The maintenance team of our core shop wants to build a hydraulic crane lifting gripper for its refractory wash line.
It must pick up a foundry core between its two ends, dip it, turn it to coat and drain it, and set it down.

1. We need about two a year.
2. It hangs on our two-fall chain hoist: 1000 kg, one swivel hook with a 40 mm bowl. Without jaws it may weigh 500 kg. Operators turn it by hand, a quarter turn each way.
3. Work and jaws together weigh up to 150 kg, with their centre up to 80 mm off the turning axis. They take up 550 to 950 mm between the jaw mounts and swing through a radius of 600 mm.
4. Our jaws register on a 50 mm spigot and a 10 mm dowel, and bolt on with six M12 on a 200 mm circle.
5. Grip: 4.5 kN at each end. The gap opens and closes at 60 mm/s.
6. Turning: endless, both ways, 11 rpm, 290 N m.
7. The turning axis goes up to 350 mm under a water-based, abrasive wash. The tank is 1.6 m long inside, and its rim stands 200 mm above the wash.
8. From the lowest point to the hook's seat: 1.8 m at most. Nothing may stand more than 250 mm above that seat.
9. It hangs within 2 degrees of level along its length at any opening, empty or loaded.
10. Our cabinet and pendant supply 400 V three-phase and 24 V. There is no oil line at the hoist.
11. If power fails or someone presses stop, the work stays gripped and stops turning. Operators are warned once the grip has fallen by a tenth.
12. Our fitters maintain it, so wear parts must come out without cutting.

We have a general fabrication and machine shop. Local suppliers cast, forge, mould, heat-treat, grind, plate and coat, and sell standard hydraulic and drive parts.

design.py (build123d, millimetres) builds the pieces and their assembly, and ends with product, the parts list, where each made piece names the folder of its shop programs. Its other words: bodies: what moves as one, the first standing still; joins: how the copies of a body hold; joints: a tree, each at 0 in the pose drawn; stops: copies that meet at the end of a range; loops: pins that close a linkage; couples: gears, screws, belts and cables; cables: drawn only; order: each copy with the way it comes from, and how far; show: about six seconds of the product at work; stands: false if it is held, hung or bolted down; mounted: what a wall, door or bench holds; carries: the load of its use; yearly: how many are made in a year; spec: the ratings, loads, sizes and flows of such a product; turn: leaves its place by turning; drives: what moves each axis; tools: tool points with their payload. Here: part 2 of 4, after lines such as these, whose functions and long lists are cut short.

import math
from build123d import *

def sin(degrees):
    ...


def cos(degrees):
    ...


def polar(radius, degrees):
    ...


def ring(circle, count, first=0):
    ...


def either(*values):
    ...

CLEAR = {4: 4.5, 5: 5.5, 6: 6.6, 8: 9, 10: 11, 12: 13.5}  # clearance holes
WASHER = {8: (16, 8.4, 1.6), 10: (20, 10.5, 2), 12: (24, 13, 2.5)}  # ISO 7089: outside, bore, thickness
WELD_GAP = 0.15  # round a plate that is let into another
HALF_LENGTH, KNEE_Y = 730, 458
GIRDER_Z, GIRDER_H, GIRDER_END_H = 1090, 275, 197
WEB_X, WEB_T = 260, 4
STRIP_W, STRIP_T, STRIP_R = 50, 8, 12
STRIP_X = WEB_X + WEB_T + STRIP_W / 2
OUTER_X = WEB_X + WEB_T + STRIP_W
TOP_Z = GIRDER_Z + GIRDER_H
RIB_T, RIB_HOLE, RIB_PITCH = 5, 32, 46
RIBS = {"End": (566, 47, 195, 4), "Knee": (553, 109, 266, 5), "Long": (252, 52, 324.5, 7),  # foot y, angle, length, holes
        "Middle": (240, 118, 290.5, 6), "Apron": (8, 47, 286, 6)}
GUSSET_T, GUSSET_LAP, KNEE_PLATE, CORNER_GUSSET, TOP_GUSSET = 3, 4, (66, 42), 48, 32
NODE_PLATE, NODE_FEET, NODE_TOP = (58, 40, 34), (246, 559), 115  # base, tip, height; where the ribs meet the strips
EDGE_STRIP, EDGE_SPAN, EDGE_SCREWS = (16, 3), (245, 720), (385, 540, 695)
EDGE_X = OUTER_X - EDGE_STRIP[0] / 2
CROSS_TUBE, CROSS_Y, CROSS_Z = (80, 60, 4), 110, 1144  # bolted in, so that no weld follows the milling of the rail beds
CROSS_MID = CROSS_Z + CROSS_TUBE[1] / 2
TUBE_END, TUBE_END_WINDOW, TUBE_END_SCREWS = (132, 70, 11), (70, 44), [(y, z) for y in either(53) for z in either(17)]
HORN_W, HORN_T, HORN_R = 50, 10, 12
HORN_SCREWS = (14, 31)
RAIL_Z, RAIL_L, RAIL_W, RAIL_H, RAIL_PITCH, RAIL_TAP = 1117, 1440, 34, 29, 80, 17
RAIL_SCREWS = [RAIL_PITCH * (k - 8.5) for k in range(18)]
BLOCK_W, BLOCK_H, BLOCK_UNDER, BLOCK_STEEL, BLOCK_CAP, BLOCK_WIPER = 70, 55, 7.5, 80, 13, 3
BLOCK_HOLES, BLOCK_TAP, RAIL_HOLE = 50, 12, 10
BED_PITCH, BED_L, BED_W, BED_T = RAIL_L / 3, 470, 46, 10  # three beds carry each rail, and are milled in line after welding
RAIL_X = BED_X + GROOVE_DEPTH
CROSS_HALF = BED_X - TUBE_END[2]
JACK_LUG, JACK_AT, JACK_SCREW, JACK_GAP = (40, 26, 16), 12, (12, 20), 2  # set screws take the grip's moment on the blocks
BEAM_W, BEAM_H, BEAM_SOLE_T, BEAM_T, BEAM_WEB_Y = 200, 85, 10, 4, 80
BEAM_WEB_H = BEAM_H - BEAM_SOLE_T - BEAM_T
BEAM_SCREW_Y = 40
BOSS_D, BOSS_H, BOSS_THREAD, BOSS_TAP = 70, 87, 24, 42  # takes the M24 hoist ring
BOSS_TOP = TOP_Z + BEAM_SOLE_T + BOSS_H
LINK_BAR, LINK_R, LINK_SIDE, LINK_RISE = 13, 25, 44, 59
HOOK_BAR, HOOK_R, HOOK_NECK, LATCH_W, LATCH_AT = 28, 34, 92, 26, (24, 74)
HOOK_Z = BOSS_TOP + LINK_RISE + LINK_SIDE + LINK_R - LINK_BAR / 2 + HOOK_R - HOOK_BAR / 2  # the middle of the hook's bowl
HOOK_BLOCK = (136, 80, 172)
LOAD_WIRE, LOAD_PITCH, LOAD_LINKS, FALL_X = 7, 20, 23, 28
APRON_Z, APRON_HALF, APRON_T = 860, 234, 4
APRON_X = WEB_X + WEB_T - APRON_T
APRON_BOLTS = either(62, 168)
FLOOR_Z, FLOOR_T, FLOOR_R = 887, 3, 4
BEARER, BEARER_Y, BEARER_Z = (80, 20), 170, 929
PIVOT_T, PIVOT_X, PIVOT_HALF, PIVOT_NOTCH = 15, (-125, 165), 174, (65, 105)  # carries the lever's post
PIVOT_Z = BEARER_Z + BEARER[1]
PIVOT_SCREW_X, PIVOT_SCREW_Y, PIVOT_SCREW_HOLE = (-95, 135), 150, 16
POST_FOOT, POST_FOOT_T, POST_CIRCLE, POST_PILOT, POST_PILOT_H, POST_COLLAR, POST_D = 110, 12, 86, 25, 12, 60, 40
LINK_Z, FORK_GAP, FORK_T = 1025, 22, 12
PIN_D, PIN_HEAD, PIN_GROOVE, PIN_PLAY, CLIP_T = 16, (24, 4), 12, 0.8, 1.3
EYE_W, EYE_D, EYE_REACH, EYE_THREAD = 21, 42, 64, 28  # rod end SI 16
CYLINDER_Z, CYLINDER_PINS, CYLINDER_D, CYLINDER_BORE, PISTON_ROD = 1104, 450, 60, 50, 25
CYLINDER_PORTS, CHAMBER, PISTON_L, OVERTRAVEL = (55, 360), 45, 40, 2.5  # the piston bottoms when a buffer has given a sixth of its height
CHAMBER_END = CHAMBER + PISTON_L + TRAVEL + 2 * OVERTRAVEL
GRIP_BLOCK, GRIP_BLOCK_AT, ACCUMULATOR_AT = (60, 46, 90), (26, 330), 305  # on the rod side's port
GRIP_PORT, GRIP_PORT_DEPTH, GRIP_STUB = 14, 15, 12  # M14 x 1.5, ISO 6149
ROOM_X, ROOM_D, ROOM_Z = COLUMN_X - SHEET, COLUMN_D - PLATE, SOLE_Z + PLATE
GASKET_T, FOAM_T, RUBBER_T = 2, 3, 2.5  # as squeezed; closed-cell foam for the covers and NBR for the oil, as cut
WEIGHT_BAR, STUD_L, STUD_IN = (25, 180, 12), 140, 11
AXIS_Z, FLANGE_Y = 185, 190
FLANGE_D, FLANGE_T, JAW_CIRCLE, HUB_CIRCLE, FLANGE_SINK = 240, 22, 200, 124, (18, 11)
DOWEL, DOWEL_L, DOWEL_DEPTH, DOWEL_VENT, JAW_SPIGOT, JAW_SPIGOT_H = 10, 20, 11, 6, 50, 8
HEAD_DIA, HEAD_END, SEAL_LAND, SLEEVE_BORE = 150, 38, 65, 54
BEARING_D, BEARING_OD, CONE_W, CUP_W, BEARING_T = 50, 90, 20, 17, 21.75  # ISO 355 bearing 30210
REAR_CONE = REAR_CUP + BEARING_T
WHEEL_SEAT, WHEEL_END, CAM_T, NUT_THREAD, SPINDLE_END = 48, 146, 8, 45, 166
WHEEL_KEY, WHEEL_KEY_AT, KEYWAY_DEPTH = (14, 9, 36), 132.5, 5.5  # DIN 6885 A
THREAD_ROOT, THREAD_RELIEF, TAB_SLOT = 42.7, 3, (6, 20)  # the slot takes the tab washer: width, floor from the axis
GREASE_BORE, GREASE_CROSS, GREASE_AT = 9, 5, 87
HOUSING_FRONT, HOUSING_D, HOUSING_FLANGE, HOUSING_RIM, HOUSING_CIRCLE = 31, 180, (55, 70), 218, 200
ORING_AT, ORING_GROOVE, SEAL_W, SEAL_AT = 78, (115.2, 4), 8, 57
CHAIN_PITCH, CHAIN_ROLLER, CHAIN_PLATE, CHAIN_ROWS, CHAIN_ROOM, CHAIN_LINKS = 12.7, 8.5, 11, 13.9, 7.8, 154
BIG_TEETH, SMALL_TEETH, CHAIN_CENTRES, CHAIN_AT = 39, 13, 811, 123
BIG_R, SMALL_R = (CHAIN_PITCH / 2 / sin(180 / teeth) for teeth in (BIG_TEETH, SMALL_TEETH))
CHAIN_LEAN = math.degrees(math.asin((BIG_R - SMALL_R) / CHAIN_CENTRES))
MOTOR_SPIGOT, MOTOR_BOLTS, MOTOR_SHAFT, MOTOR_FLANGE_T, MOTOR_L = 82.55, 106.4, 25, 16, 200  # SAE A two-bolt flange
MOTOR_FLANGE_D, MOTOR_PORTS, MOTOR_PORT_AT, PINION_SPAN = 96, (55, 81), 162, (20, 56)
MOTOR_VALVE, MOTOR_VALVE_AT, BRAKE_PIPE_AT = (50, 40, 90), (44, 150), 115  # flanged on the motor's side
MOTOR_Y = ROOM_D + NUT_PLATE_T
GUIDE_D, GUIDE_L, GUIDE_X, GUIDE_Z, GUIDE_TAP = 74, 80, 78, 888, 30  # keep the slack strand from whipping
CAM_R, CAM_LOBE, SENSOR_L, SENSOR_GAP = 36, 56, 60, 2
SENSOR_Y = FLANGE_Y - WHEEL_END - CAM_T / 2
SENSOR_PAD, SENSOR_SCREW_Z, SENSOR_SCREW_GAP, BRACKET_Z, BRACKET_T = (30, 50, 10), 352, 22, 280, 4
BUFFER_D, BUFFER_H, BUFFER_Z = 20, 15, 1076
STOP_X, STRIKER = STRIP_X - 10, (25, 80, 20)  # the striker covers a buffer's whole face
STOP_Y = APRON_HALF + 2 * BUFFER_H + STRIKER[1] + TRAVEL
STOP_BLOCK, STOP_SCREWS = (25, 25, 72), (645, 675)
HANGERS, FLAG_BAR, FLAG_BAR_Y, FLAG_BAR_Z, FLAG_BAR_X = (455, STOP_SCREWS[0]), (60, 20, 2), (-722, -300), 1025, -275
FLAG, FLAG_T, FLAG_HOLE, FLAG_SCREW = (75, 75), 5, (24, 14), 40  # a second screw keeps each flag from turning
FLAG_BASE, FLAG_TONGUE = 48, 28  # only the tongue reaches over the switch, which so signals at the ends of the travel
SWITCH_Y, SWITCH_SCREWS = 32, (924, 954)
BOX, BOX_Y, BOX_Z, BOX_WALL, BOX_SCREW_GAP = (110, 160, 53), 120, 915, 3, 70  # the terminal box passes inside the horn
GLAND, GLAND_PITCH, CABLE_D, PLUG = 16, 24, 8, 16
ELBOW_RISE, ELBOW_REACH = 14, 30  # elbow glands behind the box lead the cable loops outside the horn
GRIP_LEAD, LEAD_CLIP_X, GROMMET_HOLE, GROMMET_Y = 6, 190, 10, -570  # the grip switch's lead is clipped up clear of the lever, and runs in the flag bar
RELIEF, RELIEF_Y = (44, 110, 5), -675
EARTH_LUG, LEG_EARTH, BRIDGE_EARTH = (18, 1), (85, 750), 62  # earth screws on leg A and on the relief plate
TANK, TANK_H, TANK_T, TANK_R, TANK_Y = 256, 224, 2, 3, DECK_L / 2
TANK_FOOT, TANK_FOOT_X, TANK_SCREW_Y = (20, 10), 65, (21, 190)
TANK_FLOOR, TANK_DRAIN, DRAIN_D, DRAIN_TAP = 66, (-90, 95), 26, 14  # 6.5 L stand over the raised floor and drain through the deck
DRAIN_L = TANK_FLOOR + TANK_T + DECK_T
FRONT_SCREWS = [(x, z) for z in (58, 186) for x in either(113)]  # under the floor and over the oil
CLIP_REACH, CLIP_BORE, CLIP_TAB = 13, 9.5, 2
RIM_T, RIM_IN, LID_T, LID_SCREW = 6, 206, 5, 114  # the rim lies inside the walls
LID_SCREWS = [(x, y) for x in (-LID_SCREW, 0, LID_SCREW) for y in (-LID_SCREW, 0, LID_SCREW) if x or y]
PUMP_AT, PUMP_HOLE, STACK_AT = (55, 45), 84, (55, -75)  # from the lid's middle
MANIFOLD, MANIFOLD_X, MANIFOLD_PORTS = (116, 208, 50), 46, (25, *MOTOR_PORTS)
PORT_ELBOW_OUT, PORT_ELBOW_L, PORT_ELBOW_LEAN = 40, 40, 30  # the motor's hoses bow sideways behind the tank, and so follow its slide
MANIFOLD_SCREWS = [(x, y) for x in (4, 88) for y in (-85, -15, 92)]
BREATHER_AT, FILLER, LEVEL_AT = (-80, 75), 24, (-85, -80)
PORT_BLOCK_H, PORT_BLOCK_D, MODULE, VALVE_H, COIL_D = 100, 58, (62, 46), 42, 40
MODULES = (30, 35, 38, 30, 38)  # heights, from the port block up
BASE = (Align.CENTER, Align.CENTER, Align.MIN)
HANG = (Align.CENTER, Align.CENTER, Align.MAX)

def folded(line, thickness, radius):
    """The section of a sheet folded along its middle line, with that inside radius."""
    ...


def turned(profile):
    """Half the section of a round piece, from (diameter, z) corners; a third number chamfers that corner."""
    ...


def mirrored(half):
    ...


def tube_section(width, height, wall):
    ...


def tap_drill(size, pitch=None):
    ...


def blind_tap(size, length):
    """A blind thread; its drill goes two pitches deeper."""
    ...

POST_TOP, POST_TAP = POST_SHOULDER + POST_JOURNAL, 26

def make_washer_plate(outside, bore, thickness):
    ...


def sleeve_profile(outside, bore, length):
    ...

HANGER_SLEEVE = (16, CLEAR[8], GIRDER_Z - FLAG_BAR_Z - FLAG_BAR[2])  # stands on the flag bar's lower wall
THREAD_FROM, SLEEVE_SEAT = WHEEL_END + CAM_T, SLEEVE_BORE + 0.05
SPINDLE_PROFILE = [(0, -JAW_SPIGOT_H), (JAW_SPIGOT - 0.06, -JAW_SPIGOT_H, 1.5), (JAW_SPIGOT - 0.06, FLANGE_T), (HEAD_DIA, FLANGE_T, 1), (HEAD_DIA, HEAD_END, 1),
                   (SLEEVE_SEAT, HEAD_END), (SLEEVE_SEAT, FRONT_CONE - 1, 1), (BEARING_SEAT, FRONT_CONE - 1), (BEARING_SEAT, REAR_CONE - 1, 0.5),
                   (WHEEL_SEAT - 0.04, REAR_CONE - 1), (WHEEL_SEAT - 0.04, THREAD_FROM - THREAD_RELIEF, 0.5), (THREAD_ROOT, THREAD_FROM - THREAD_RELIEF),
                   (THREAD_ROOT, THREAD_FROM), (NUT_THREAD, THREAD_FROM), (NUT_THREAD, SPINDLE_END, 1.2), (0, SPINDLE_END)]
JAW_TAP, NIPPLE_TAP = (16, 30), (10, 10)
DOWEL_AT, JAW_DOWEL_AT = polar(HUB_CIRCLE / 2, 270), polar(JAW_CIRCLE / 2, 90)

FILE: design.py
def make_spindle():
    with BuildPart() as spindle:
        revolve(turned(SPINDLE_PROFILE), Axis.Z)
        with Locations(Plane.XY.offset(-JAW_SPIGOT_H).reverse()):
            blind_tap(*JAW_TAP)
        with Locations((0, 0, SPINDLE_END)):
            Hole(GREASE_BORE / 2, SPINDLE_END - GREASE_AT + GREASE_CROSS)
            Hole(NIPPLE_TAP[0] / 2, NIPPLE_TAP[1])
        with Locations(Plane.XZ.shift_origin((0, 0, GREASE_AT))):
            Cylinder(GREASE_CROSS / 2, BEARING_D, align=HANG, mode=Mode.SUBTRACT)
        with Locations(ring(HUB_CIRCLE, 6)):
            Hole(10 / 2)
        with Locations(Plane.XY.offset(FLANGE_T).reverse().shift_origin((*DOWEL_AT, FLANGE_T))):  # blind, so that no wash passes the V-ring
            Hole(DOWEL / 2, DOWEL_DEPTH)
        with BuildSketch(Plane.XZ.offset(KEYWAY_DEPTH - WHEEL_SEAT / 2)):
            with Locations((0, WHEEL_KEY_AT)):
                SlotOverall(WHEEL_KEY[2], WHEEL_KEY[0], rotation=90)
        extrude(amount=-WHEEL_KEY[1], mode=Mode.SUBTRACT)
        with BuildSketch(Plane.XZ.offset(-TAB_SLOT[1])):
            SlotCenterPoint((0, SPINDLE_END), (0, THREAD_FROM), TAB_SLOT[0])
        extrude(amount=-WHEEL_KEY[1], mode=Mode.SUBTRACT)
    return spindle.part


FLANGE_PROFILE = [(JAW_SPIGOT, 0, 1), (FLANGE_D, 0, 1.5), (FLANGE_D, FLANGE_T, 1.5), (JAW_SPIGOT, FLANGE_T, 1)]


def make_flange():
    with BuildPart() as flange:
        revolve(turned(FLANGE_PROFILE), Axis.Z)
        with Locations(ring(JAW_CIRCLE, 6)):  # the jaws go on with six M12 on a 200 circle
            Hole(12 / 2)
        with Locations(ring(HUB_CIRCLE, 6)):
            Hole(CLEAR[10] / 2)
            Hole(FLANGE_SINK[0] / 2, FLANGE_SINK[1])
        with Locations(JAW_DOWEL_AT):
            Hole(DOWEL / 2)
        with Locations((*DOWEL_AT, FLANGE_T)):
            Hole(DOWEL / 2, DOWEL_DEPTH)
            Hole(DOWEL_VENT / 2)
            with Locations((0, 0, -DOWEL_DEPTH)):
                Cone(0, DOWEL / 2, 3, align=HANG, mode=Mode.SUBTRACT)  # the drill's point
    return flange.part


def keyed_bore(bore, key_width, key_top):
    with BuildSketch() as hole:
        Circle(bore / 2)
        Rectangle(key_width, key_top, align=(Align.CENTER, Align.MIN))
    return hole.sketch


WHEEL_KEY_TOP = WHEEL_SEAT / 2 - KEYWAY_DEPTH + WHEEL_KEY[1] + 0.3


def make_level_cam():
    with BuildPart() as cam:
        with BuildSketch() as outline:
            Circle(CAM_R)
            Rectangle(16, CAM_LOBE, align=(Align.CENTER, Align.MIN))
            fillet(outline.vertices().filter_by(lambda v: v.Y > 1), 3)
            add(keyed_bore(WHEEL_SEAT + 0.3, WHEEL_KEY[0] + 0.3, WHEEL_KEY_TOP), mode=Mode.SUBTRACT)
        extrude(amount=CAM_T)
    return cam.part


def make_pinion_washer():
    return make_washer_plate(36, CLEAR[8], 3)


GUIDE_PROFILE = [(0, 0), (GUIDE_D, 0, 1), (GUIDE_D, GUIDE_L, 1), (0, GUIDE_L)]


def make_chain_guide():
    with BuildPart() as guide:
        revolve(turned(GUIDE_PROFILE), Axis.Z)
        with Locations(Plane.XY.reverse()):
            blind_tap(8, GUIDE_TAP)
    return guide.part


BRACKET_Y = ROOM_D - SENSOR_PAD[2]


def make_sensor_bracket():
    half, top = BRACKET_T / 2, SENSOR_SCREW_Z + SENSOR_PAD[1] / 2 - BRACKET_Z
    with BuildPart() as bracket:
        extrude(Plane.YZ * folded([(SENSOR_Y - BRACKET_Y - 15, half), (-half, half), (-half, top)], BRACKET_T, BRACKET_T), SENSOR_PAD[0] / 2, both=True)
        with Locations((0, SENSOR_Y - BRACKET_Y)):
            Hole(12 / 2)
        with Locations([Plane.XZ.shift_origin((0, 0, SENSOR_SCREW_Z - BRACKET_Z + z)) for z in either(SENSOR_SCREW_GAP / 2)]):
            Hole(CLEAR[5] / 2)
    return bracket.part


# Stops, flags and strain relief

STOP_TAP = 14


def make_stop_block():
    with BuildPart() as block:
        Box(STOP_BLOCK[0], STOP_BLOCK[2], STOP_BLOCK[1], align=(Align.CENTER, Align.MIN, Align.MAX))
        with Locations([(0, y - STOP_Y) for y in STOP_SCREWS]):
            Hole(CLEAR[8] / 2)
        with Locations(Plane.XZ.shift_origin((0, 0, BUFFER_Z - GIRDER_Z))):
            blind_tap(6, STOP_TAP)
    return block.part


HANGER_HOLE = HANGER_SLEEVE[0] + 0.5
FLAG_BAR_HOLES = [(-STOP_X - FLAG_BAR_X, -y - FLAG_BAR_Y[0]) for y in HANGERS]
FLAG_BAR_TAPS = [(x, y + way * FLAG_SCREW) for (x, y), way in zip(FLAG_BAR_HOLES, (1, -1))]
FLAG_BAR_OUTLET = (-FLAG_BAR[0] / 2, GROMMET_Y - FLAG_BAR_Y[0], 0)


def make_flag_bar():
    with BuildPart() as bar:
        extrude(Plane.XZ * tube_section(*FLAG_BAR), FLAG_BAR_Y[1] - FLAG_BAR_Y[0], dir=(0, 1, 0))
        with Locations(FLAG_BAR_HOLES):
            Hole(CLEAR[8] / 2)
            Cylinder(HANGER_HOLE / 2, FLAG_BAR[1], align=BASE, mode=Mode.SUBTRACT)
        with Locations(FLAG_BAR_TAPS):
            Cylinder(4 / 2, FLAG_BAR[1], align=HANG, mode=Mode.SUBTRACT)
        with Locations(Plane(FLAG_BAR_OUTLET, z_dir=(-1, 0, 0))):
            Hole(GROMMET_HOLE / 2, 2 * FLAG_BAR[2])
    return bar.part


def make_flag():
    with BuildPart() as flag:
        with BuildSketch() as outline:
            with Locations((-FLAG_HOLE[0], FLAG[1] - FLAG_HOLE[1])):
                Rectangle(FLAG_BASE, FLAG[1], align=(Align.MIN, Align.MAX))
                Rectangle(FLAG[0], FLAG_TONGUE, align=(Align.MIN, Align.MAX))
            fillet(outline.vertices(), 4)
        extrude(amount=FLAG_T / 2, both=True)
        Hole(CLEAR[8] / 2)
        with Locations((0, FLAG_SCREW)):
            Hole(CLEAR[4] / 2)
    return flag.part


def make_relief_plate():
    with BuildPart() as plate:
        with BuildSketch() as outline:
            with Locations((0, -RELIEF[1] / 2)):
                Rectangle(RELIEF[0], RELIEF[1] / 2 + BRIDGE_EARTH + 10, align=(Align.CENTER, Align.MIN))
            fillet(outline.vertices().group_by(Axis.X)[0], 8)
        extrude(amount=RELIEF[2])
        with GridLocations(0, GLAND_PITCH, 1, 4):
            Hole(GLAND / 2)
        with Locations((0, BRIDGE_EARTH)):
            Hole(5 / 2)
    return plate.part


# Oil tank

TANK_IN = TANK - 2 * (TANK_T + WELD_GAP)


def make_tank_wall(front=False):
    half = (TANK - TANK_T) / 2
    with BuildPart() as wall:
        extrude(folded([(-half, 0), (-half, -half), (half, -half), (half, 0)], TANK_T, TANK_R), TANK_H, dir=(0, 0, 1))
        if front:
            with Locations([Plane.XZ.shift_origin((x, 0, z)) for x, z in FRONT_SCREWS]):
                Hole(4 / 2)
    return wall.part


def make_tank_bottom():
    with BuildPart() as bottom:
        with BuildSketch():
            RectangleRounded(TANK_IN, TANK_IN, TANK_R)
        extrude(amount=TANK_T)
        with Locations(TANK_DRAIN):
            Hole(DRAIN_D / 2 + WELD_GAP)
    return bottom.part


DRAIN_BOSS = (DRAIN_D, tap_drill(PLUG, 1.5), DRAIN_L)


def make_drain_boss():
    with BuildPart() as boss:
        revolve(turned(sleeve_profile(*DRAIN_BOSS)), Axis.Z)
        with Locations(Plane.XY.reverse()):
            Hole(PLUG / 2, DRAIN_TAP)
    return boss.part


def make_tank_foot():
    with BuildPart() as foot:
        Box(TANK_IN, *TANK_FOOT, align=BASE)
        with GridLocations(2 * TANK_FOOT_X, 0, 2, 1):
            Hole(8 / 2)
    return foot.part


def tank_frame(outside, corner, screw_hole):
    with BuildSketch() as frame:
        RectangleRounded(outside, outside, corner)
        RectangleRounded(RIM_IN, RIM_IN, 8, mode=Mode.SUBTRACT)
        with Locations(LID_SCREWS):
            Circle(screw_hole / 2, mode=Mode.SUBTRACT)
    return frame.sketch


def make_tank_rim():
    with BuildPart() as rim:
        extrude(tank_frame(TANK_IN, TANK_R, 6), RIM_T)
    return rim.part


def make_tank_gasket():
    with BuildPart() as gasket:
        extrude(tank_frame(TANK, TANK_R + TANK_T, CLEAR[6]), RUBBER_T)
    return gasket.part


def make_pack_gasket():
    with BuildPart() as gasket:
        with Locations((MANIFOLD_X, 0)):
            Box(*MANIFOLD[:2], RUBBER_T, align=BASE)
        with Locations(MANIFOLD_SCREWS):
            Hole(CLEAR[8] / 2)
        with Locations(PUMP_AT):
            Hole(PUMP_HOLE / 2)
    return gasket.part


def make_tank_lid():
    with BuildPart() as lid:
        with BuildSketch():
            RectangleRounded(TANK, TANK, TANK_R + TANK_T)
        extrude(amount=LID_T)
        with Locations(LID_SCREWS):
            Hole(CLEAR[6] / 2)
        with Locations(MANIFOLD_SCREWS):
            Hole(CLEAR[8] / 2)
        with Locations(PUMP_AT):
            Hole(PUMP_HOLE / 2)
        with Locations(BREATHER_AT):
            Hole(FILLER / 2)
        with Locations(LEVEL_AT):
            Hole(GLAND / 2)
    return lid.part


# Standard parts

HEX = {4: 7, 5: 8, 6: 10, 8: 13, 10: 16, 12: 18, 16: 24}  # across flats
KEY = {4: 3, 5: 4, 6: 5, 8: 6, 10: 8, 12: 10}


def hexagon(flats):
    with BuildSketch() as outline:
        RegularPolygon(flats / 2, 6, major_radius=False)
    return outline.sketch


def make_screw(standard, d, length):
    head = {"ISO4762": [({5: 8.5, 6: 10}.get(d, HEX[d]), 0), ({5: 8.5, 6: 10}.get(d, HEX[d]), d, d / 10)],
            "ISO7380": [(1.75 * d, 0), (1.75 * d, 0.1 * d), (1.4 * d, 0.37 * d), (0.75 * d, 0.55 * d)],
            "ISO10642": [(2.24 * d, 0)], "ISO4017": []}[standard]
    neck = -0.62 * d if standard == "ISO10642" else 0
    top = head[-1][1] if head else 0
    with BuildPart() as screw:
        revolve(turned([(0, -length), (d, -length, d / 16), (d, neck), *head, (0, top)]), Axis.Z)
        if head:
            extrude(Plane.XY.offset(top) * hexagon(KEY[d] if standard == "ISO4762" else 0.625 * d), -0.4 * d, mode=Mode.SUBTRACT)
        else:
            extrude(hexagon(HEX[d]), {8: 5.3, 10: 6.4}[d])
    return screw.part


def make_nut(d, height):
    with BuildPart() as nut:
        extrude(hexagon(HEX[d]), height)
        Hole(d / 2)
    return nut.part


def make_locking_nut():
    with BuildPart() as nut:
        extrude(hexagon(HEX[10]), 8.4)
        Cylinder(15 / 2, 11.4, align=BASE)
        chamfer(nut.edges().group_by(Axis.Z)[-1], 1.1)
        Hole(10 / 2)
    return nut.part


def make_set_screw(length):
    with BuildPart() as screw:
        revolve(turned([(0, -length), (JACK_SCREW[0], -length, 0.6), (JACK_SCREW[0], 0), (0, 0)]), Axis.Z)
        extrude(hexagon(6), -0.39 * length, mode=Mode.SUBTRACT)
    return screw.part


def make_drain_plug():
    with BuildPart() as plug:
        revolve(turned([(0, -10), (PLUG, -10, 1), (PLUG, 0), (22, 0), (22, 4.5, 0.5), (0, 4.5)]), Axis.Z)
        extrude(Plane.XY.offset(4.5) * hexagon(8), -7.5, mode=Mode.SUBTRACT)
    return plug.part


def clip_axis(bore):
    return -CLIP_REACH, bore / 2 + CLIP_TAB / 2


def make_cable_clip(bore):
    with BuildPart() as clip:
        with BuildSketch(Plane.XZ):
            with Locations((-CLIP_REACH, 0)):
                Rectangle(CLIP_REACH + 6, CLIP_TAB, align=(Align.MIN, Align.MIN))
            with Locations(clip_axis(bore)):
                Circle(clip_axis(bore)[1])
                Circle(bore / 2, mode=Mode.SUBTRACT)
        extrude(amount=10 / 2, both=True)
        Hole(CLEAR[4] / 2)
    return clip.part


def make_earth_lug():
    with BuildPart() as lug:
        with BuildSketch():
            Circle(10 / 2)
            Rectangle(EARTH_LUG[0], 5, align=(Align.MIN, Align.CENTER))
        extrude(amount=EARTH_LUG[1])
        with Locations(Plane.YZ.offset(EARTH_LUG[0]).shift_origin((EARTH_LUG[0], 0, 3))):
            Cylinder(5.6 / 2, 9, align=HANG)
        Hole(5.3 / 2)
    return lug.part


def make_dowel():
    with BuildPart() as dowel:
        revolve(turned([(0, 0), (DOWEL, 0, 1), (DOWEL, DOWEL_L, 1), (0, DOWEL_L)]), Axis.Z)
    return dowel.part


def make_e_clip():
    with BuildPart() as clip:
        with BuildSketch():
            Circle(23 / 2)
            Circle(PIN_GROOVE / 2, mode=Mode.SUBTRACT)
            Rectangle(23, 10, align=(Align.MIN, Align.CENTER), mode=Mode.SUBTRACT)
        extrude(amount=CLIP_T)
    return clip.part


def make_gland():
    with BuildPart() as gland:
        revolve(turned([(0, -8), (GLAND, -8), (GLAND, 2), (15, 6), (21, 6), (21, 20), (15, 25), (0, 25)]), Axis.Z)
        extrude(hexagon(19), 3.5)
        Hole(9 / 2)
    return gland.part


ELBOW_MOUTH = Plane.YZ.offset(ELBOW_REACH).shift_origin((ELBOW_REACH, 0, ELBOW_RISE))


def make_elbow_gland():
    with BuildPart() as gland:
        Cylinder(GLAND / 2, 8, align=HANG)
        extrude(hexagon(19), 3)
        Cylinder(18 / 2, ELBOW_RISE + 10, align=BASE)
        fillet(gland.edges().sort_by(Axis.Z)[-1], 1.5)
        with Locations(ELBOW_MOUTH):
            Cylinder(15 / 2, ELBOW_REACH, align=HANG)
            Cylinder(21 / 2, 16, align=HANG)  # cap nut
            Hole(9 / 2, ELBOW_REACH)
        with Locations(ELBOW_MOUTH.offset(-ELBOW_REACH)):
            Cylinder(11 / 2, ELBOW_REACH / 2, align=BASE, mode=Mode.SUBTRACT)
        with Locations((0, 0, ELBOW_RISE + 6)):
            Cylinder(12 / 2, 2 * ELBOW_REACH, align=HANG, mode=Mode.SUBTRACT)
    return gland.part


def make_key(width, height, length):
    with BuildPart() as key:
        with BuildSketch():
            SlotOverall(length, width)
        extrude(amount=height)
    return key.part


def make_o_ring():
    with BuildPart() as o_ring:
        Torus((114 + 3) / 2, 3 / 2)
    return o_ring.part


def make_revolved(profile):
    with BuildPart() as piece:
        revolve(turned(profile), Axis.Z)
    return piece.part


CONE = [(BEARING_D, 0, 1), (62, 0), (64, 3), (85.8, 5), (77.7, 19.5), (58, 19.5), (58, CONE_W), (BEARING_D, CONE_W, 1)]
CUP = [(86, BEARING_T - CUP_W), (BEARING_OD + 0.02, BEARING_T - CUP_W), (BEARING_OD + 0.02, BEARING_T, 1), (76.5, BEARING_T)]
LIP_SEAL = [(SEAL_LAND - 0.8, 1), (70, 0), (BEARING_OD + 0.04, 0), (BEARING_OD + 0.04, SEAL_W, 0.5), (85, SEAL_W), (85, 2.5), (72, 2.5), (72, SEAL_W - 1), (SEAL_LAND, SEAL_W - 2)]
V_RING = [(HEAD_DIA, 0), (162, 0), (162, 4), (156, 5), (170, 8), (170, HOUSING_FRONT - FLANGE_T), (165, HOUSING_FRONT - FLANGE_T), (HEAD_DIA, 6)]
BUFFER = [(0, -10), (6, -10), (6, 0), (BUFFER_D, 0), (BUFFER_D, BUFFER_H, 1.5), (0, BUFFER_H)]
NIPPLE = [(0, -6), (10, -6), (10, 0), (12, 0), (12, 4), (5, 5), (6.5, 8), (4, 11), (0, 11)]
SENSOR = [(0, 0), (12, 0), (12, SENSOR_L), (10, SENSOR_L), (10, SENSOR_L + 18), (0, SENSOR_L + 18)]
BREATHER = [(0, -120), (5, -120), (5, -10), (FILLER, -10), (FILLER, 0), (32, 0), (32, 10), (42, 10), (42, 30, 4), (0, 30)]
LEVEL_SWITCH = [(0, -130), (13, -130), (13, -100), (8, -100), (8, -8), (GLAND, -8), (GLAND, 0), (24, 0), (24, 8), (16, 8), (14, 22), (0, 22)]
STUB = [(0, -GRIP_STUB), (GRIP_PORT, -GRIP_STUB, 1), (GRIP_PORT, 0)]
ACCUMULATOR = [*STUB, (22, 0), (22, 16), (50, 22), (74, 45), (74, 65), (50, 88), (20, 94), (20, 104), (0, 104)]
GROMMET = [(GRIP_LEAD, -5), (GROMMET_HOLE - 1, -5), (GROMMET_HOLE + 1.6, -FLAG_BAR[2]), (GROMMET_HOLE, -FLAG_BAR[2]), (GROMMET_HOLE, 0), (14, 0), (14, 3, 1), (GRIP_LEAD, 3)]
GRIP_SWITCH = [*STUB, (22, 0), (22, 10), (30, 10), (30, 44, 2), (14, 44), (14, 58), (0, 58)]
GRIP_GAUGE = [*STUB, (19, 0), (19, 8), (40, 8, 2), (40, 32, 1), (0, 32)]
STUD = [(0, -STUD_L), (10, -STUD_L, 0.6), (10, 0), (0, 0)]


def make_lock_nut():
    with BuildPart() as nut:
        revolve(turned([(NUT_THREAD, 0), (65, 0, 2), (65, 10, 0.5), (NUT_THREAD, 10)]), Axis.Z)
        with PolarLocations(65 / 2, 4):
            Box(5, 6, 30, mode=Mode.SUBTRACT)
    return nut.part


def make_tab_washer():
    with BuildPart() as washer:
        with BuildSketch():
            Circle(56 / 2)
            with PolarLocations(30, 13):
                Rectangle(9, 6)
            Circle(NUT_THREAD / 2 + 0.05, mode=Mode.SUBTRACT)
            with Locations((0, TAB_SLOT[1] + 0.2)):
                Rectangle(TAB_SLOT[0] - 0.2, 4, align=(Align.CENTER, Align.MIN))
        extrude(amount=1.25)
    return washer.part


def make_rod_end():
    with BuildPart() as eye:
        Cylinder(EYE_D / 2, 15)
        Cylinder(24 / 2, EYE_W)
        with Locations(Plane.YZ.offset(EYE_REACH)):
            Cylinder(20 / 2, EYE_REACH - 17, align=HANG)
            Cylinder(26 / 2, 8, align=HANG)
            Hole(16 / 2, EYE_THREAD)
        Hole(PIN_D / 2)
    return eye.part


# Bought units: guides (size 35), chain drive (ISO 606 08B-2), cylinder

def rail_section(play=0.0):
    half, high = RAIL_W / 2 + play, RAIL_H + play
    with BuildSketch(Plane.XZ) as section:
        Polygon(*mirrored([(half, 0), (half, 9 + play), (half - 5, 13 + play), (half - 5, 17 - play), (half, 21 - play), (half, high - 3), (half - 3, high)]), align=None)
    return section.sketch


def make_rail():
    with BuildPart() as rail:
        extrude(rail_section(), RAIL_L / 2, both=True)
        with Locations([(0, y) for y in RAIL_SCREWS]):
            Hole(8 / 2, RAIL_TAP)
    return rail.part


CAP_SCREWS = [Plane.XZ.shift_origin((x, 0, RAIL_H + 7)) for x in either(15)]  # hold end caps and wipers


def make_block_slice(length, width, top):
    with BuildPart() as block:
        with Locations((0, 0, BLOCK_UNDER)):
            Box(width, length, top - BLOCK_UNDER, align=BASE)
        extrude(rail_section(0.05), length, both=True, mode=Mode.SUBTRACT)
        with Locations(CAP_SCREWS):
            Hole(3 / 2)
    return block.part


def make_ball_block():
    with BuildPart() as block:
        add(make_block_slice(BLOCK_STEEL, BLOCK_W, BLOCK_H))
        with Locations((0, 0, BLOCK_H)), GridLocations(BLOCK_HOLES, BLOCK_HOLES, 2, 2):
            Hole(8 / 2, BLOCK_TAP)
        reach = BLOCK_STEEL / 2 + BLOCK_CAP + BLOCK_WIPER
        with Locations(CAP_SCREWS):
            Cylinder(3 / 2, 2 * reach)
            with Locations([(0, 0, z) for z in either(reach + 1)]):
                Cylinder(6 / 2, 2)
    return block.part


def make_sprocket(teeth, radius, phase, hub, span, bore):
    seat = CHAIN_ROLLER / 2 + 0.05
    with BuildSketch() as row:
        Circle(radius + 2.8)
        with PolarLocations(radius, teeth, phase):
            Circle(seat, mode=Mode.SUBTRACT)
            Polygon((-1.5, -seat + 0.3), (4, -seat - 1.7), (4, seat + 1.7), (-1.5, seat - 0.3), align=None, mode=Mode.SUBTRACT)
    with BuildPart() as wheel:
        for z in either(CHAIN_ROWS / 2):
            extrude(Plane.XY.offset(z) * row.sketch, 3.5, both=True)
        Cylinder(radius - CHAIN_PLATE / 2 - 0.5, CHAIN_ROWS)
        with Locations((0, 0, span[0] - CHAIN_AT)):
            Cylinder(hub / 2, span[1] - span[0], align=BASE)
        extrude(keyed_bore(*bore), 40, both=True, mode=Mode.SUBTRACT)
    return wheel.part


def make_large_sprocket():
    return make_sprocket(BIG_TEETH, BIG_R, -90, 75, (REAR_CONE, WHEEL_END), (WHEEL_SEAT, WHEEL_KEY[0], WHEEL_KEY_TOP))


def make_small_sprocket():
    span = [FLANGE_Y - MOTOR_Y + z for z in PINION_SPAN]
    return make_sprocket(SMALL_TEETH, SMALL_R, 90, 40, span, (MOTOR_SHAFT, MOTOR_KEY[0], MOTOR_KEY_FLOOR + MOTOR_KEY[1] + 0.3))


def chain_outline(grow):
    big, small = polar(BIG_R + grow, CHAIN_LEAN), polar(SMALL_R + grow, CHAIN_LEAN)
    with BuildSketch() as outline:
        Circle(BIG_R + grow)
        Polygon(*mirrored([big, (small[0], small[1] + CHAIN_CENTRES)]), align=None)
        with Locations((0, CHAIN_CENTRES)):
            Circle(SMALL_R + grow)
    return outline.sketch


def make_chain():
    low = [polar(BIG_R, -90 + k * 360 / BIG_TEETH) for k in range(-10, 11)]
    high = [tuple(Vector(*polar(SMALL_R, 90 + k * 360 / SMALL_TEETH)) + (0, CHAIN_CENTRES))[:2] for k in range(-3, 4)]
    gaps = (CHAIN_LINKS - len(low) - len(high)) // 2 + 1
    run = [(side * (low[-1][0] + (high[0][0] - low[-1][0]) * k / gaps), low[-1][1] + (high[0][1] - low[-1][1]) * k / gaps) for k in range(1, gaps) for side in (-1, 1)]
    plates, wide = chain_outline(CHAIN_PLATE / 2) - chain_outline(-CHAIN_PLATE / 2), CHAIN_ROWS - CHAIN_ROOM
    with BuildPart() as chain:
        extrude(plates, wide / 2, both=True)
        for z in either(CHAIN_ROWS - wide / 4):
            extrude(Plane.XY.offset(z) * plates, wide / 4, both=True)
        with Locations(low + high + run):
            Cylinder(CHAIN_ROLLER / 2, 2 * CHAIN_ROWS - 2)
    return chain.part


def make_orbital_motor():
    with BuildPart() as motor:
        revolve(turned([(0, -MOTOR_L), (86, -MOTOR_L, 3), (86, -135, 2), (80, -135), (80, 0), (MOTOR_SPIGOT - 0.05, 0), (MOTOR_SPIGOT - 0.05, 6, 1),
                        (30.1, 6), (30.1, -60), (0, -60)]), Axis.Z)
        with BuildSketch():
            Circle(MOTOR_FLANGE_D / 2)
            SlotCenterToCenter(MOTOR_BOLTS, 30)
            Circle(40 / 2, mode=Mode.SUBTRACT)
            with GridLocations(MOTOR_BOLTS, 0, 2, 1):
                Circle(CLEAR[12] / 2, mode=Mode.SUBTRACT)
        extrude(amount=-MOTOR_FLANGE_T)
        with Locations((MOTOR_VALVE_AT[0], 0, -MOTOR_PORT_AT)):
            Box(20, MOTOR_VALVE[1], 54, align=(Align.MAX, Align.CENTER, Align.CENTER))  # port face
        with Locations(Plane.ZX.shift_origin((0, 0, -MOTOR_PORT_AT))):
            Cylinder(14 / 2, 90, align=BASE)  # case drain
        with BuildLine(Plane.XY.offset(-BRAKE_PIPE_AT)) as pipe:  # releases the brake
            FilletPolyline((MOTOR_PORTS[0], MOTOR_VALVE[1] / 2), (MOTOR_PORTS[0], 34), (10, 34), radius=10)
        with BuildSketch(Plane.ZX.offset(MOTOR_VALVE[1] / 2).shift_origin((MOTOR_PORTS[0], MOTOR_VALVE[1] / 2, -BRAKE_PIPE_AT))):
            Circle(6 / 2)
        sweep(path=pipe.line)
    return motor.part


def make_counterbalance_valve():
    """One cartridge for each way of turning, and a shuttle valve that feeds the brake."""
    x, z = MOTOR_VALVE_AT
    with BuildPart() as valve:
        with Locations((x + MOTOR_VALVE[0] / 2, 0, -z)):
            Box(*MOTOR_VALVE)
        for along in either(MOTOR_VALVE[2] / 4):
            extrude(Plane.YZ.offset(x + MOTOR_VALVE[0]).shift_origin((x + MOTOR_VALVE[0], 0, along - z)) * hexagon(24), 10)
        with Locations([Plane.ZX.shift_origin((port, 0, -MOTOR_PORT_AT)) for port in MOTOR_PORTS]):
            Cylinder(18 / 2, 90, align=BASE)
    return valve.part


MOTOR_SHAFT_END, MOTOR_KEY = PINION_SPAN[1] - 1, (8, 7, 32)
MOTOR_KEY_AT, MOTOR_KEY_FLOOR = sum(PINION_SPAN) / 2, MOTOR_SHAFT / 2 - 4


def make_motor_shaft():
    with BuildPart() as shaft:
        revolve(turned([(0, -60), (30, -60), (30, PINION_SPAN[0]), (MOTOR_SHAFT, PINION_SPAN[0]), (MOTOR_SHAFT, MOTOR_SHAFT_END, 1),
                        (8, MOTOR_SHAFT_END), (8, MOTOR_SHAFT_END - 18), (0, MOTOR_SHAFT_END - 18)]), Axis.Z)
        with BuildSketch(Plane.XZ.offset(-MOTOR_KEY_FLOOR)):
            with Locations((0, MOTOR_KEY_AT)):
                SlotOverall(MOTOR_KEY[2], MOTOR_KEY[0], rotation=90)
        extrude(amount=-MOTOR_KEY[1], mode=Mode.SUBTRACT)
    return shaft.part


def cylinder_eye():
    with BuildPart() as eye:
        with BuildSketch(Plane.YZ):
            Circle(44 / 2)
            Rectangle(30, 34, align=(Align.CENTER, Align.MIN))
            Circle(PIN_D / 2, mode=Mode.SUBTRACT)
        extrude(amount=EYE_W / 2, both=True)
    return eye.part


GRIP_PORTS = {"Accumulator": Plane((0, GRIP_BLOCK_AT[0] + GRIP_BLOCK[1], ACCUMULATOR_AT), z_dir=(0, 1, 0)),
              "Grip switch": Plane((GRIP_BLOCK[0] / 2, GRIP_BLOCK_AT[0] + GRIP_BLOCK[1] / 2, ACCUMULATOR_AT), z_dir=(1, 0, 0)),
              "Grip gauge": Plane((0, GRIP_BLOCK_AT[0] + GRIP_BLOCK[1] - 18, GRIP_BLOCK_AT[1] + GRIP_BLOCK[2] / 2), z_dir=(0, 0, 1))}


def make_cylinder_barrel():
    with BuildPart() as barrel:
        revolve(turned([(0, 33), (CYLINDER_D, 33, 2), (CYLINDER_D, 400, 2), (PISTON_ROD + 0.1, 400), (PISTON_ROD + 0.1, CHAMBER_END), (CYLINDER_BORE, CHAMBER_END),
                        (CYLINDER_BORE, CHAMBER), (0, CHAMBER)]), Axis.Z)
        add(cylinder_eye())
        with Locations([Plane.ZX.offset(26).shift_origin((0, 26, z)) for z in CYLINDER_PORTS]):
            Cylinder(20 / 2, 70, align=BASE)
        with Locations((0, *GRIP_BLOCK_AT)):  # pilot-operated check valve and thermal relief; accumulator, switch and gauge are on their locked side
            Box(*GRIP_BLOCK, align=(Align.CENTER, Align.MIN, Align.CENTER))
        with Locations((0, 34, CYLINDER_PORTS[0])):
            Cylinder(6 / 2, CYLINDER_PORTS[1] - CYLINDER_PORTS[0], align=BASE)  # the check valve's pilot pipe
        with Locations(*GRIP_PORTS.values()):
            Hole(GRIP_PORT / 2, GRIP_PORT_DEPTH)
    return barrel.part


def make_piston_rod():
    back, front = CHAMBER + OVERTRAVEL, CHAMBER + OVERTRAVEL + PISTON_L
    with BuildPart() as rod:
        revolve(turned([(0, back), (CYLINDER_BORE - 0.1, back), (CYLINDER_BORE - 0.1, front), (PISTON_ROD, front), (PISTON_ROD, CYLINDER_PINS - 32), (0, CYLINDER_PINS - 32)]), Axis.Z)
        add(Pos(0, 0, CYLINDER_PINS) * Rot(180, 0, 0) * cylinder_eye())
    return rod.part


# Bought units: hoist ring and the crane's hook block

def oval_link(radius, side, bar):
    with BuildPart() as link:
        for end in (-1, 1):
            with BuildSketch(Plane.XY.offset(end * side / 2)):
                with Locations((radius, 0)):
                    Circle(bar / 2)
            revolve(axis=Axis((0, 0, end * side / 2), (0, -end, 0)), revolution_arc=180)
        with GridLocations(2 * radius, 0, 2, 1):
            Cylinder(bar / 2, side)
    return link.part


def make_ring_link():
    return oval_link(LINK_R, LINK_SIDE, LINK_BAR)


def make_ring_base():
    with BuildPart() as base:
        revolve(turned([(0, -36), (BOSS_THREAD, -36, 1.5), (BOSS_THREAD, 0), (58, 0), (58, 20, 3), (0, 20)]), Axis.Z)
        with Locations((0, 0, 20)):
            Box(26, 46, 30, align=BASE)
        chamfer(base.edges().filter_by(Axis.X).group_by(Axis.Z)[-1], 10)
        with Locations(Plane.XZ.shift_origin((0, 0, LINK_RISE))):
            Torus(LINK_R, LINK_BAR / 2 + 0.02, mode=Mode.SUBTRACT)
    return base.part

def make_hook():
    with BuildPart() as hook:
        with BuildLine(Plane.YZ) as path:
            shank = Line((0, HOOK_NECK + 20), (0, 84))
            neck = TangentArc(shank @ 1, (HOOK_R / 2, 42), tangent=(0, -1))
            back = TangentArc(neck @ 1, (HOOK_R, 0), tangent=neck % 1)
            TangentArc(back @ 1, (-HOOK_R, 0), tangent=(0, -1))
        with BuildSketch(Plane.XY.offset(HOOK_NECK + 20)):
            Circle(HOOK_BAR / 2)
        sweep(path=path.line)
        with Locations((0, -HOOK_R, 0)):
            Cone(HOOK_BAR / 2, 6, 16, align=BASE)
        revolve(turned([(0, 48), (30, 48), (46, 66), (46, HOOK_NECK - 4, 3), (0, HOOK_NECK - 4)]), Axis.Z)
        with Locations((0, -LATCH_AT[0], LATCH_AT[1])):
            Box(LATCH_W - 4, 18, 16)  # lug for the latch
        with Locations(Plane.YZ.shift_origin((0, -LATCH_AT[0] - 4, LATCH_AT[1]))):
            Hole(4.1 / 2)
        with Locations((0, 0, HOOK_NECK + 20)):
            Cylinder(42 / 2, 14, align=BASE)
    return hook.part


def make_hook_latch():
    with BuildPart() as latch:
        with BuildSketch(Plane.YZ) as outline:
            Polygon((-HOOK_R - 3, 17), (-HOOK_R + 5, 17), (-LATCH_AT[0] + 3, LATCH_AT[1] + 10), (-HOOK_R - 3, LATCH_AT[1] + 10), align=None)
            fillet(outline.vertices(), 3)
        extrude(amount=LATCH_W / 2, both=True)
        with Locations((0, -HOOK_R - 1, 0)):
            Box(LATCH_W - 4, HOOK_R, 2 * HOOK_NECK, align=(Align.CENTER, Align.MIN, Align.MIN), mode=Mode.SUBTRACT)
        with Locations(Plane.YZ.shift_origin((0, -LATCH_AT[0] - 4, LATCH_AT[1]))):
            Hole(4.1 / 2)
    return latch.part


CHAIN_SEAT, LOAD_LINK = 36, (8.3, 11.4)


def make_hook_block():
    width, depth, height = HOOK_BLOCK
    with BuildPart() as block:
        with BuildSketch(Plane.XZ) as outline:
            Polygon(*mirrored([(40, 0), (56, 60), (width / 2, 95), (width / 2, height)]), align=None)
            fillet(outline.vertices(), 14)
        extrude(amount=depth / 2, both=True)
        fillet(block.faces().filter_by(Axis.Y).edges(), 8)
        revolve(turned([(0, 0), (HOOK_BAR + 0.2, 0), (HOOK_BAR + 0.2, 20), (43, 20), (43, 34.5), (0, 34.5)]), Axis.Z, mode=Mode.SUBTRACT)
        with Locations([(x, 0, height) for x in either(FALL_X)]):
            Hole(38 / 2, CHAIN_SEAT - 16)
            Box(2 * LOAD_LINK[0] + LOAD_WIRE, LOAD_WIRE, CHAIN_SEAT, align=HANG, mode=Mode.SUBTRACT)  # a pocket of the sheave
    return block.part


def make_load_chain():
    """One fall, up to nearly half a metre above the block; the two falls twist together."""
    link, at, links = oval_link(*LOAD_LINK, LOAD_WIRE), Vector(0, 0, 17.5), []
    for k in range(LOAD_LINKS):
        way = Vector(-32, 18, 180).normalized() if 0 < k < 10 else Vector(0, 0, 1)
        at += way * LOAD_PITCH / 2 * (k > 0) * 1.1
        links.append(Plane(at, x_dir=way.cross(Vector(0, -1, 0)), z_dir=way) * Rot(0, 0, 90 * k) * link)
        at += way * LOAD_PITCH / 2 * 1.1
    with BuildPart() as chain:
        add(links)
    return chain.part


# Bought units: power pack, from the middle of the tank's lid

PORT_ELBOWS = [Plane((x - MANIFOLD_X, MANIFOLD[1] / 2 + PORT_ELBOW_OUT, 25), z_dir=(-sin(PORT_ELBOW_LEAN), 0, -cos(PORT_ELBOW_LEAN))) for x in MANIFOLD_PORTS]


def make_manifold():
    with BuildPart() as manifold:
        Box(*MANIFOLD, align=BASE)
        chamfer(manifold.edges().filter_by(Axis.Z), 3)
        with Locations(Plane.YZ.offset(MANIFOLD[0] / 2).shift_origin((MANIFOLD[0] / 2, 40, 25))):
            Cylinder(24 / 2, 45, align=BASE)  # relief valve
        with Locations([Plane.ZX.shift_origin((x - MANIFOLD_X, 0, 25)) for x in MANIFOLD_PORTS]):
            Cylinder(18 / 2, MANIFOLD[1] / 2 + PORT_ELBOW_OUT + 10, align=BASE)  # G3/8 swivel elbows: the orbital motor's drain and its two lines
        with Locations(PORT_ELBOWS):
            Cylinder(16 / 2, PORT_ELBOW_L, align=BASE)
        for y in (-70, -20):
            extrude(Plane.YZ.offset(MANIFOLD[0] / 2).shift_origin((MANIFOLD[0] / 2, y, 25)) * hexagon(19), 7)  # plugs
        with Locations([(x - MANIFOLD_X, y) for x, y in MANIFOLD_SCREWS]):
            Hole(8 / 2, 16)
    return manifold.part


def make_pump():
    with BuildPart() as pump:
        revolve(turned([(0, -157), (56, -157, 3), (56, -122, 3), (16, -122), (16, -85), (64, -85, 4), (64, 0), (0, 0)]), Axis.Z)
        with Locations((-35, 0)):
            Cylinder(12 / 2, 150, align=HANG)  # return pipe
    return pump.part


def make_pack_motor():
    with BuildPart() as motor:
        revolve(turned([(0, 0), (110, 0), (110, 14), (150, 22, 5), (150, 160), (158, 160), (158, 232), (130, 258), (0, 258)]), Axis.Z)
        with Locations((-70, 0, 110)):
            Box(70, 80, 80)  # terminal box
            Cylinder(20 / 2, 100, rotation=(0, 90, 0))  # its gland
        with Locations((0, 0, 258)), PolarLocations(38, 12):
            Box(36, 8, 6, mode=Mode.SUBTRACT)  # the fan's inlet
    return motor.part


def make_module(height, depth=MODULE[1], knob=0):
    """A size 6 sandwich valve, ISO 4401; knob: the length of its adjusting screw."""
    with BuildPart() as module:
        Box(MODULE[0], depth, height, align=BASE)
        chamfer(module.edges().filter_by(Axis.Z), 2)
        if knob:
            with Locations(Plane.YZ.shift_origin((0, 0, height / 2))):
                Cylinder(20 / 2, MODULE[0] / 2 + knob, align=BASE)
                Cylinder(10 / 2, MODULE[0] / 2 + knob + 12, align=BASE)
    return module.part


def make_port_block():
    with BuildPart() as block:
        add(make_module(PORT_BLOCK_H, PORT_BLOCK_D))
        for x in either(14):
            extrude(Plane.XZ.offset(PORT_BLOCK_D / 2).shift_origin((x, -PORT_BLOCK_D / 2, PORT_BLOCK_H - 22)) * hexagon(19), 7)  # plugs
    return block.part


def make_pressure_switch():
    with BuildPart() as switch:
        add(make_module(MODULES[-1]))
        with Locations(Plane.YZ.shift_origin((0, 0, MODULES[-1] / 2))):
            Box(38, 36, MODULE[0] / 2 + 50, align=BASE)
            Cylinder(26 / 2, MODULE[0] / 2 + 66, align=BASE)
    return switch.part


def make_valve():
    with BuildPart() as valve:
        add(make_module(VALVE_H))
        with Locations(Plane.YZ.shift_origin((0, 0, VALVE_H / 2))):
            Cylinder(COIL_D / 2, 164)
            Cylinder(18 / 2, 188)
        extrude(Plane.YZ.shift_origin((0, 0, VALVE_H / 2)) * hexagon(26), 91, both=True)  # the coils' nuts
        with Locations((0, 0, VALVE_H)), GridLocations(40.5, 31, 2, 2):
            Cylinder(8.5 / 2, 5, align=BASE)
    return valve.part


def make_plug():
    with BuildPart() as plug:
        Box(28, 28, 30, align=BASE)
        fillet(plug.edges().filter_by(Axis.Z), 4)
        with Locations(Plane.YZ.shift_origin((0, 0, 16))):
            Cylinder(17 / 2, 30, align=BASE)
    return plug.part


JUNCTION = (64, 52, 86)
JUNCTION_SIDES = [((0, JUNCTION[1] / 2 + 10, 25), (0, 1, 0)), ((10, -JUNCTION[1] / 2 - 10, -20), (0, -1, 0)), ((-JUNCTION[0] / 2 - 10, 0, -10), (-1, 0, 0))]  # glands


def make_junction_box():
    with BuildPart() as box:
        Box(*JUNCTION)
        fillet(box.edges().filter_by(Axis.Y), 6)
        Box(*(v - 6 for v in JUNCTION), mode=Mode.SUBTRACT)
        with Locations((0, JUNCTION[1] / 2 - 13, 0)):
            Box(24, 22, 60)  # terminals
        with Locations((JUNCTION[0] / 2, 16, 0)):
            Box(10, 16, 26, align=(Align.MIN, Align.CENTER, Align.CENTER))
        with Locations([(x, 0, z) for x in (-20, 0, 20) for z in either(JUNCTION[2] / 2 + 4)]):
            Cylinder(14 / 2, 12)
        with Locations([Plane(at, z_dir=way) for at, way in JUNCTION_SIDES]):
            Cylinder(12 / 2, 12, align=HANG)
    return box.part


def make_hose_end(reach, way, length):
    with BuildPart() as fitting:
        with Locations(Plane.YZ):
            Cylinder(15 / 2, reach, align=BASE)
        extrude(Plane.YZ * hexagon(22), 12)
        extrude(Plane.YZ.offset(reach - 26) * hexagon(20), 12)
        with Locations((reach, 0, 0)):
            Sphere(11)
        elbow = Plane((reach, 0, 0), z_dir=way)
        with Locations(elbow):
            Cylinder(14 / 2, length, align=BASE)
        extrude(elbow.offset(15) * hexagon(20), 12)
        with Locations(elbow.offset(length)):
            Cylinder(20 / 2, 36, align=HANG)
    return fitting.part


HOSE_ENDS = {"rod": (42, Vector(0.5, 0.8, -0.45).normalized(), 95), "base": (145, Vector(0.05, 0.3, 0.95).normalized(), 72)}

# Bought units: switch and terminal box on leg A's cheek, z outward from it

SWITCH = (36, 58, 35)
SWITCH_Z = sum(SWITCH_SCREWS) / 2
SUPPLY_GLANDS, BOX_GLANDS = ([GLAND_PITCH * (k - 1.5) for k in range(count)] for count in (4, 5))
TERMINAL, TERMINAL_PITCH, TERMINAL_COUNT, TERMINAL_RAIL = (42, 5, 40), 5.2, 18, (35, 110, 7)
GUTTER_X, SUPPLY_OUT, RISER_OUT = 35, 38, 18  # all cables come in at the free gutters beside the terminals, the supply above risers and earth


def make_limit_switch():
    with BuildPart() as switch:
        Box(*SWITCH, align=BASE)
        chamfer(switch.edges().filter_by(Axis.Y), 2)
        with Locations(Plane.XZ.shift_origin((0, 0, SWITCH[2] / 2))):
            Cylinder(16 / 2, SWITCH[1] / 2 + 20, align=BASE)
        with Locations([(0, z - SWITCH_Z) for z in SWITCH_SCREWS]):
            Hole(CLEAR[5] / 2)
    return switch.part


def make_switch_head():
    with BuildPart() as head:
        with BuildSketch(Plane.YZ) as outline:
            Polygon((0, 2), (28, 2), (28, 32), (48, 34), (48, 50), (8, 50), (0, 35), align=None)
            fillet(outline.vertices(), 2)
        extrude(amount=14, both=True)
    return head.part


def make_terminal_box():
    with BuildPart() as box:
        Box(*BOX, align=BASE)
        fillet(box.edges().filter_by(Axis.Z), 4)
        with Locations((0, 0, BOX_WALL)):
            Box(BOX[0] - 4 * BOX_WALL, BOX[1] - 4 * BOX_WALL, BOX[2], align=BASE, mode=Mode.SUBTRACT)
        with GridLocations(BOX_SCREW_GAP, 0, 2, 1):
            Hole(CLEAR[5] / 2)
        with Locations([Plane.ZY.offset(BOX[0] / 2).shift_origin((-BOX[0] / 2, y, SUPPLY_OUT)) for y in BOX_GLANDS]):
            Hole(GLAND / 2, 8)
        with Locations([Plane.ZX.offset(BOX[1] / 2).shift_origin((x, BOX[1] / 2, RISER_OUT)) for x in either(GUTTER_X)]):
            Hole(GLAND / 2, 8)
        with Locations(Plane.XZ.offset(BOX[1] / 2).shift_origin((GUTTER_X, -BOX[1] / 2, RISER_OUT))):
            Hole(GLAND / 2, 8)
    return box.part


def make_terminal_strip():
    with BuildPart() as strip:
        Box(*TERMINAL_RAIL, align=BASE)
        with Locations((0, 0, TERMINAL_RAIL[2])), GridLocations(0, TERMINAL_PITCH, 1, TERMINAL_COUNT):
            Box(*TERMINAL, align=BASE)
    return strip.part


def make_terminal_lid():
    with BuildPart() as lid:
        Box(*BOX[:2], 4, align=BASE)
        fillet(lid.edges().filter_by(Axis.Z), 4)
    return lid.part


# Where every copy stands, and with which body it moves

AT, BODIES = {}, {"hook block": []}


def place(piece, body, *spots):
    names = [f"{piece}-{len(AT.get(piece, [])) + k + 1}" for k in range(len(spots))]
    AT.setdefault(piece, []).extend(spots)
    BODIES.setdefault(body, []).extend(names)
    return names


def washered(screw, size, body, *seats):
    """Screws on plain washers: the names of the washers, and of the screws."""
    return place(f"Washer M{size}", body, *seats), place(screw, body, *[seat * Pos(0, 0, WASHER[size][2]) for seat in seats])


def spot(origin, z=(0, 0, 1), x=None):
    return Plane(origin, x_dir=x, z_dir=z).location


def lengthwise(x, y=0, z=0):
    """A plate's sketch lies in y and z, its thickness runs toward +x."""
    return spot((x, y, z), X, Y)


def crosswise(y, x=0, z=0):
    """A plate's sketch lies in x and z, its thickness runs toward -y."""
    return spot((x, y, z), -Y, X)


def both(*spots):
    """These places, and the same half a turn about the hook."""
    return [*spots, *[Rot(0, 0, 180) * s for s in spots]]


def ribs(kind, floor_z):
    foot, angle, length, _ = RIBS[kind]
    y, z = foot + length / 2 * cos(angle), floor_z + STRIP_T + 0.1 + RIB_T / 2 * abs(cos(angle)) + length / 2 * sin(angle)
    return both(*[spot((STRIP_X, side * y, z), (0, -side * sin(angle), cos(angle)), (0, side * cos(angle), sin(angle))) for side in (-1, 1)])


X, Y, Z = Vector(1, 0, 0), Vector(0, 1, 0), Vector(0, 0, 1)
FLIP = Rot(180, 0, 0)

hook_block = place("Hook block", "hook block", Pos(0, 0, HOOK_Z + HOOK_NECK))
falls = place("Load chain", "hook block", *both(Pos(FALL_X, 0, HOOK_Z + HOOK_NECK + HOOK_BLOCK[2] - CHAIN_SEAT)))
hook = place("Hook", "bridge", Pos(0, 0, HOOK_Z))
latch = place("Hook latch", "bridge", Pos(0, 0, HOOK_Z))
latch_bolt = [name for piece, side in (("Button screw M4x30", -1), ("Nut M4", 1))
              for name in place(piece, "bridge", spot((side * LATCH_W / 2, -LATCH_AT[0] - 4, HOOK_Z + LATCH_AT[1]), side * X))]
ring_base = place("Hoist ring base", "bridge", Pos(0, 0, BOSS_TOP))
ring_link = place("Hoist ring link", "bridge", Pos(0, 0, BOSS_TOP + LINK_RISE + LINK_SIDE / 2))

webs = place("Girder web", "bridge", *both(lengthwise(WEB_X, 0, GIRDER_Z)))
beds = place("Rail bed", "bridge", *both(*[spot((WEB_X, y, RAIL_Z), -X, -Y) for y in either(BED_PITCH)]))
middle_beds = place("Middle rail bed", "bridge", *both(spot((WEB_X, 0, RAIL_Z), -X, -Y)))
top_strips = place("Top strip", "bridge", *both(Pos(STRIP_X, 0, TOP_Z)))
bottom_strips = place("Bottom strip", "bridge", *both(Pos(STRIP_X, 0, GIRDER_Z)))
ENDS = both(*[Pos(STRIP_X, side * HALF_LENGTH, GIRDER_Z) * Rot(0, 0, 90 - 90 * side) for side in (-1, 1)])  # y points out of the end
end_strips = place("End strip", "bridge", *[end * crosswise(0) for end in ENDS])
girder_ribs = [place(f"{kind} rib", "bridge", *ribs(kind, GIRDER_Z)) for kind in ("End", "Knee", "Long", "Middle")]
PLATES_X = OUTER_X + GUSSET_T / 2
knee_plates = place("Knee plate", "bridge", *both(*[spot((PLATES_X, side * KNEE_Y, TOP_Z - GUSSET_LAP), side * X, side * Y) for side in (-1, 1)]))
foot_nodes = place("Node plate", "bridge", *both(*[lengthwise(PLATES_X, y, GIRDER_Z + GUSSET_LAP) for y in either(*NODE_FEET)]))
top_nodes = place("Node plate", "bridge", *both(*[spot((PLATES_X, y, TOP_Z - GUSSET_LAP), X, -Y) for y in either(NODE_TOP)]))
edge_strips = place("Edge strip", "bridge", *both(*[Pos(EDGE_X, 0, GIRDER_Z) * turn for turn in both(Pos())]))
edge_screws = place("Screw M5x8", "bridge", *both(*[spot((EDGE_X, y, GIRDER_Z - EDGE_STRIP[1]), -Z) for y in either(*EDGE_SCREWS)]))
cross_tubes = place("Cross tube", "bridge", *both(Pos(0, -CROSS_Y, CROSS_MID)))
TUBE_ENDS = [spot((side * CROSS_HALF, y, CROSS_MID), side * X, Y) for y in either(CROSS_Y) for side in (-1, 1)]
tube_ends = place("Tube end", "bridge", *TUBE_ENDS)
tube_screws = place("Screw M10x20", "bridge", *[end * Pos(y, z) * FLIP for end in TUBE_ENDS for y, z in TUBE_END_SCREWS])
FORK = either((FORK_GAP + FORK_T) / 2)
base_lugs = place("Cylinder lug", "bridge", *[spot((x, -CROSS_Y, CYLINDER_Z), -X, Y) for x in FORK])
relief_plate = place("Relief plate", "bridge", Pos(-OUTER_X - RELIEF[0] / 2, RELIEF_Y, GIRDER_Z))
RELIEF_AT = [Vector(-OUTER_X - RELIEF[0] / 2, RELIEF_Y + y, GIRDER_Z + RELIEF[2]) for y in SUPPLY_GLANDS]
relief_glands = place("Cable gland", "bridge", *[spot(at, Z, X) for at in RELIEF_AT])
horns = place("Horn", "bridge", *[end * Pos(0, HORN_T / 2, 0) for end in ENDS])
horn_screws = washered("Screw M8x20", 8, "bridge", *[end * spot((0, HORN_T, z), Y) for end in ENDS for z in HORN_SCREWS])

RAILS = both(spot((RAIL_X, 0, RAIL_Z), -X, Z))
rails = place("Rail", "bridge", *RAILS)
rail_screws = place("Screw M8x20", "bridge", *both(*[spot((WEB_X + WEB_T, y, RAIL_Z), X) for y in RAIL_SCREWS]))

BEAM_MID = TOP_Z + BEAM_SOLE_T + BEAM_WEB_H / 2
beam_sole = place("Beam sole", "bridge", Pos(0, 0, TOP_Z))
beam_top = place("Beam top", "bridge", Pos(0, 0, TOP_Z + BEAM_H - BEAM_T))
beam_webs = place("Beam web", "bridge", *both(crosswise(BEAM_T / 2 - BEAM_WEB_Y, 0, BEAM_MID)))
beam_ends = place("Beam end", "bridge", *both(Pos(OUTER_X, 0, BEAM_MID)))
boss = place("Lifting boss", "bridge", Pos(0, 0, TOP_Z + BEAM_SOLE_T))
beam_washers, beam_bolts = washered("Bolt M10x20", 10, "bridge", *both(*[spot((STRIP_X, y, TOP_Z - STRIP_T), -Z) for y in either(BEAM_SCREW_Y)]))

apron_webs = place("Apron web", "bridge", *both(lengthwise(APRON_X, 0, APRON_Z)))
apron_tops = place("Apron top strip", "bridge", *both(Pos(STRIP_X, 0, GIRDER_Z - STRIP_T)))
apron_bottoms = place("Apron bottom strip", "bridge", *both(Pos(STRIP_X, 0, APRON_Z)))
apron_posts = place("Apron post", "bridge", *both(*[crosswise(side * (APRON_HALF - STRIP_T / 2) + STRIP_T / 2, STRIP_X, APRON_Z) for side in (-1, 1)]))
apron_ribs = place("Apron rib", "bridge", *ribs("Apron", APRON_Z))
gussets = place("Corner gusset", "bridge", *both(*[spot((PLATES_X, side * (APRON_HALF - GUSSET_LAP), APRON_Z + GUSSET_LAP), -side * X, -side * Y) for side in (-1, 1)]))
top_gussets = place("Top gusset", "bridge", *both(*[spot((PLATES_X, side * (APRON_HALF - GUSSET_LAP), GIRDER_Z - GUSSET_LAP), side * X, -side * Y) for side in (-1, 1)]))
floor = place("Cradle floor", "bridge", Pos(0, 0, FLOOR_Z))
bearers = place("Front bearer", "bridge", Pos(0, -BEARER_Y, BEARER_Z)) + place("Rear bearer", "bridge", Pos(0, BEARER_Y, BEARER_Z))
apron_washers, apron_bolts = washered("Screw M10x35", 10, "bridge", *both(*[Pos(STRIP_X, y, GIRDER_Z + STRIP_T) for y in APRON_BOLTS]))
apron_nuts = place("Locking nut M10", "bridge", *both(*[spot((STRIP_X, y, GIRDER_Z - STRIP_T), -Z) for y in APRON_BOLTS]))

POST_Z = PIVOT_Z + PIVOT_T
PIVOT_SCREWS = [(x, y) for x in PIVOT_SCREW_X for y in either(PIVOT_SCREW_Y)]
pivot_plate = place("Pivot plate", "bridge", Pos(0, 0, PIVOT_Z))
pivot_washers, pivot_screws = washered("Screw M12x35", 12, "bridge", *[Pos(x, y, POST_Z) for x, y in PIVOT_SCREWS])  # class 10.9, 110 N m, on bare faces
post = place("Pivot post", "bridge", Pos(0, 0, POST_Z))
post_screws = place("Screw M10x25", "bridge", *[Pos(x, y, POST_Z + POST_FOOT_T) for x, y in ring(POST_CIRCLE, 4, 45)])
post_washer = place("Post washer", "bridge", Pos(0, 0, POST_Z + POST_TOP))
post_bolt = place("Bolt M10x20", "bridge", Pos(0, 0, POST_Z + POST_TOP + 4))
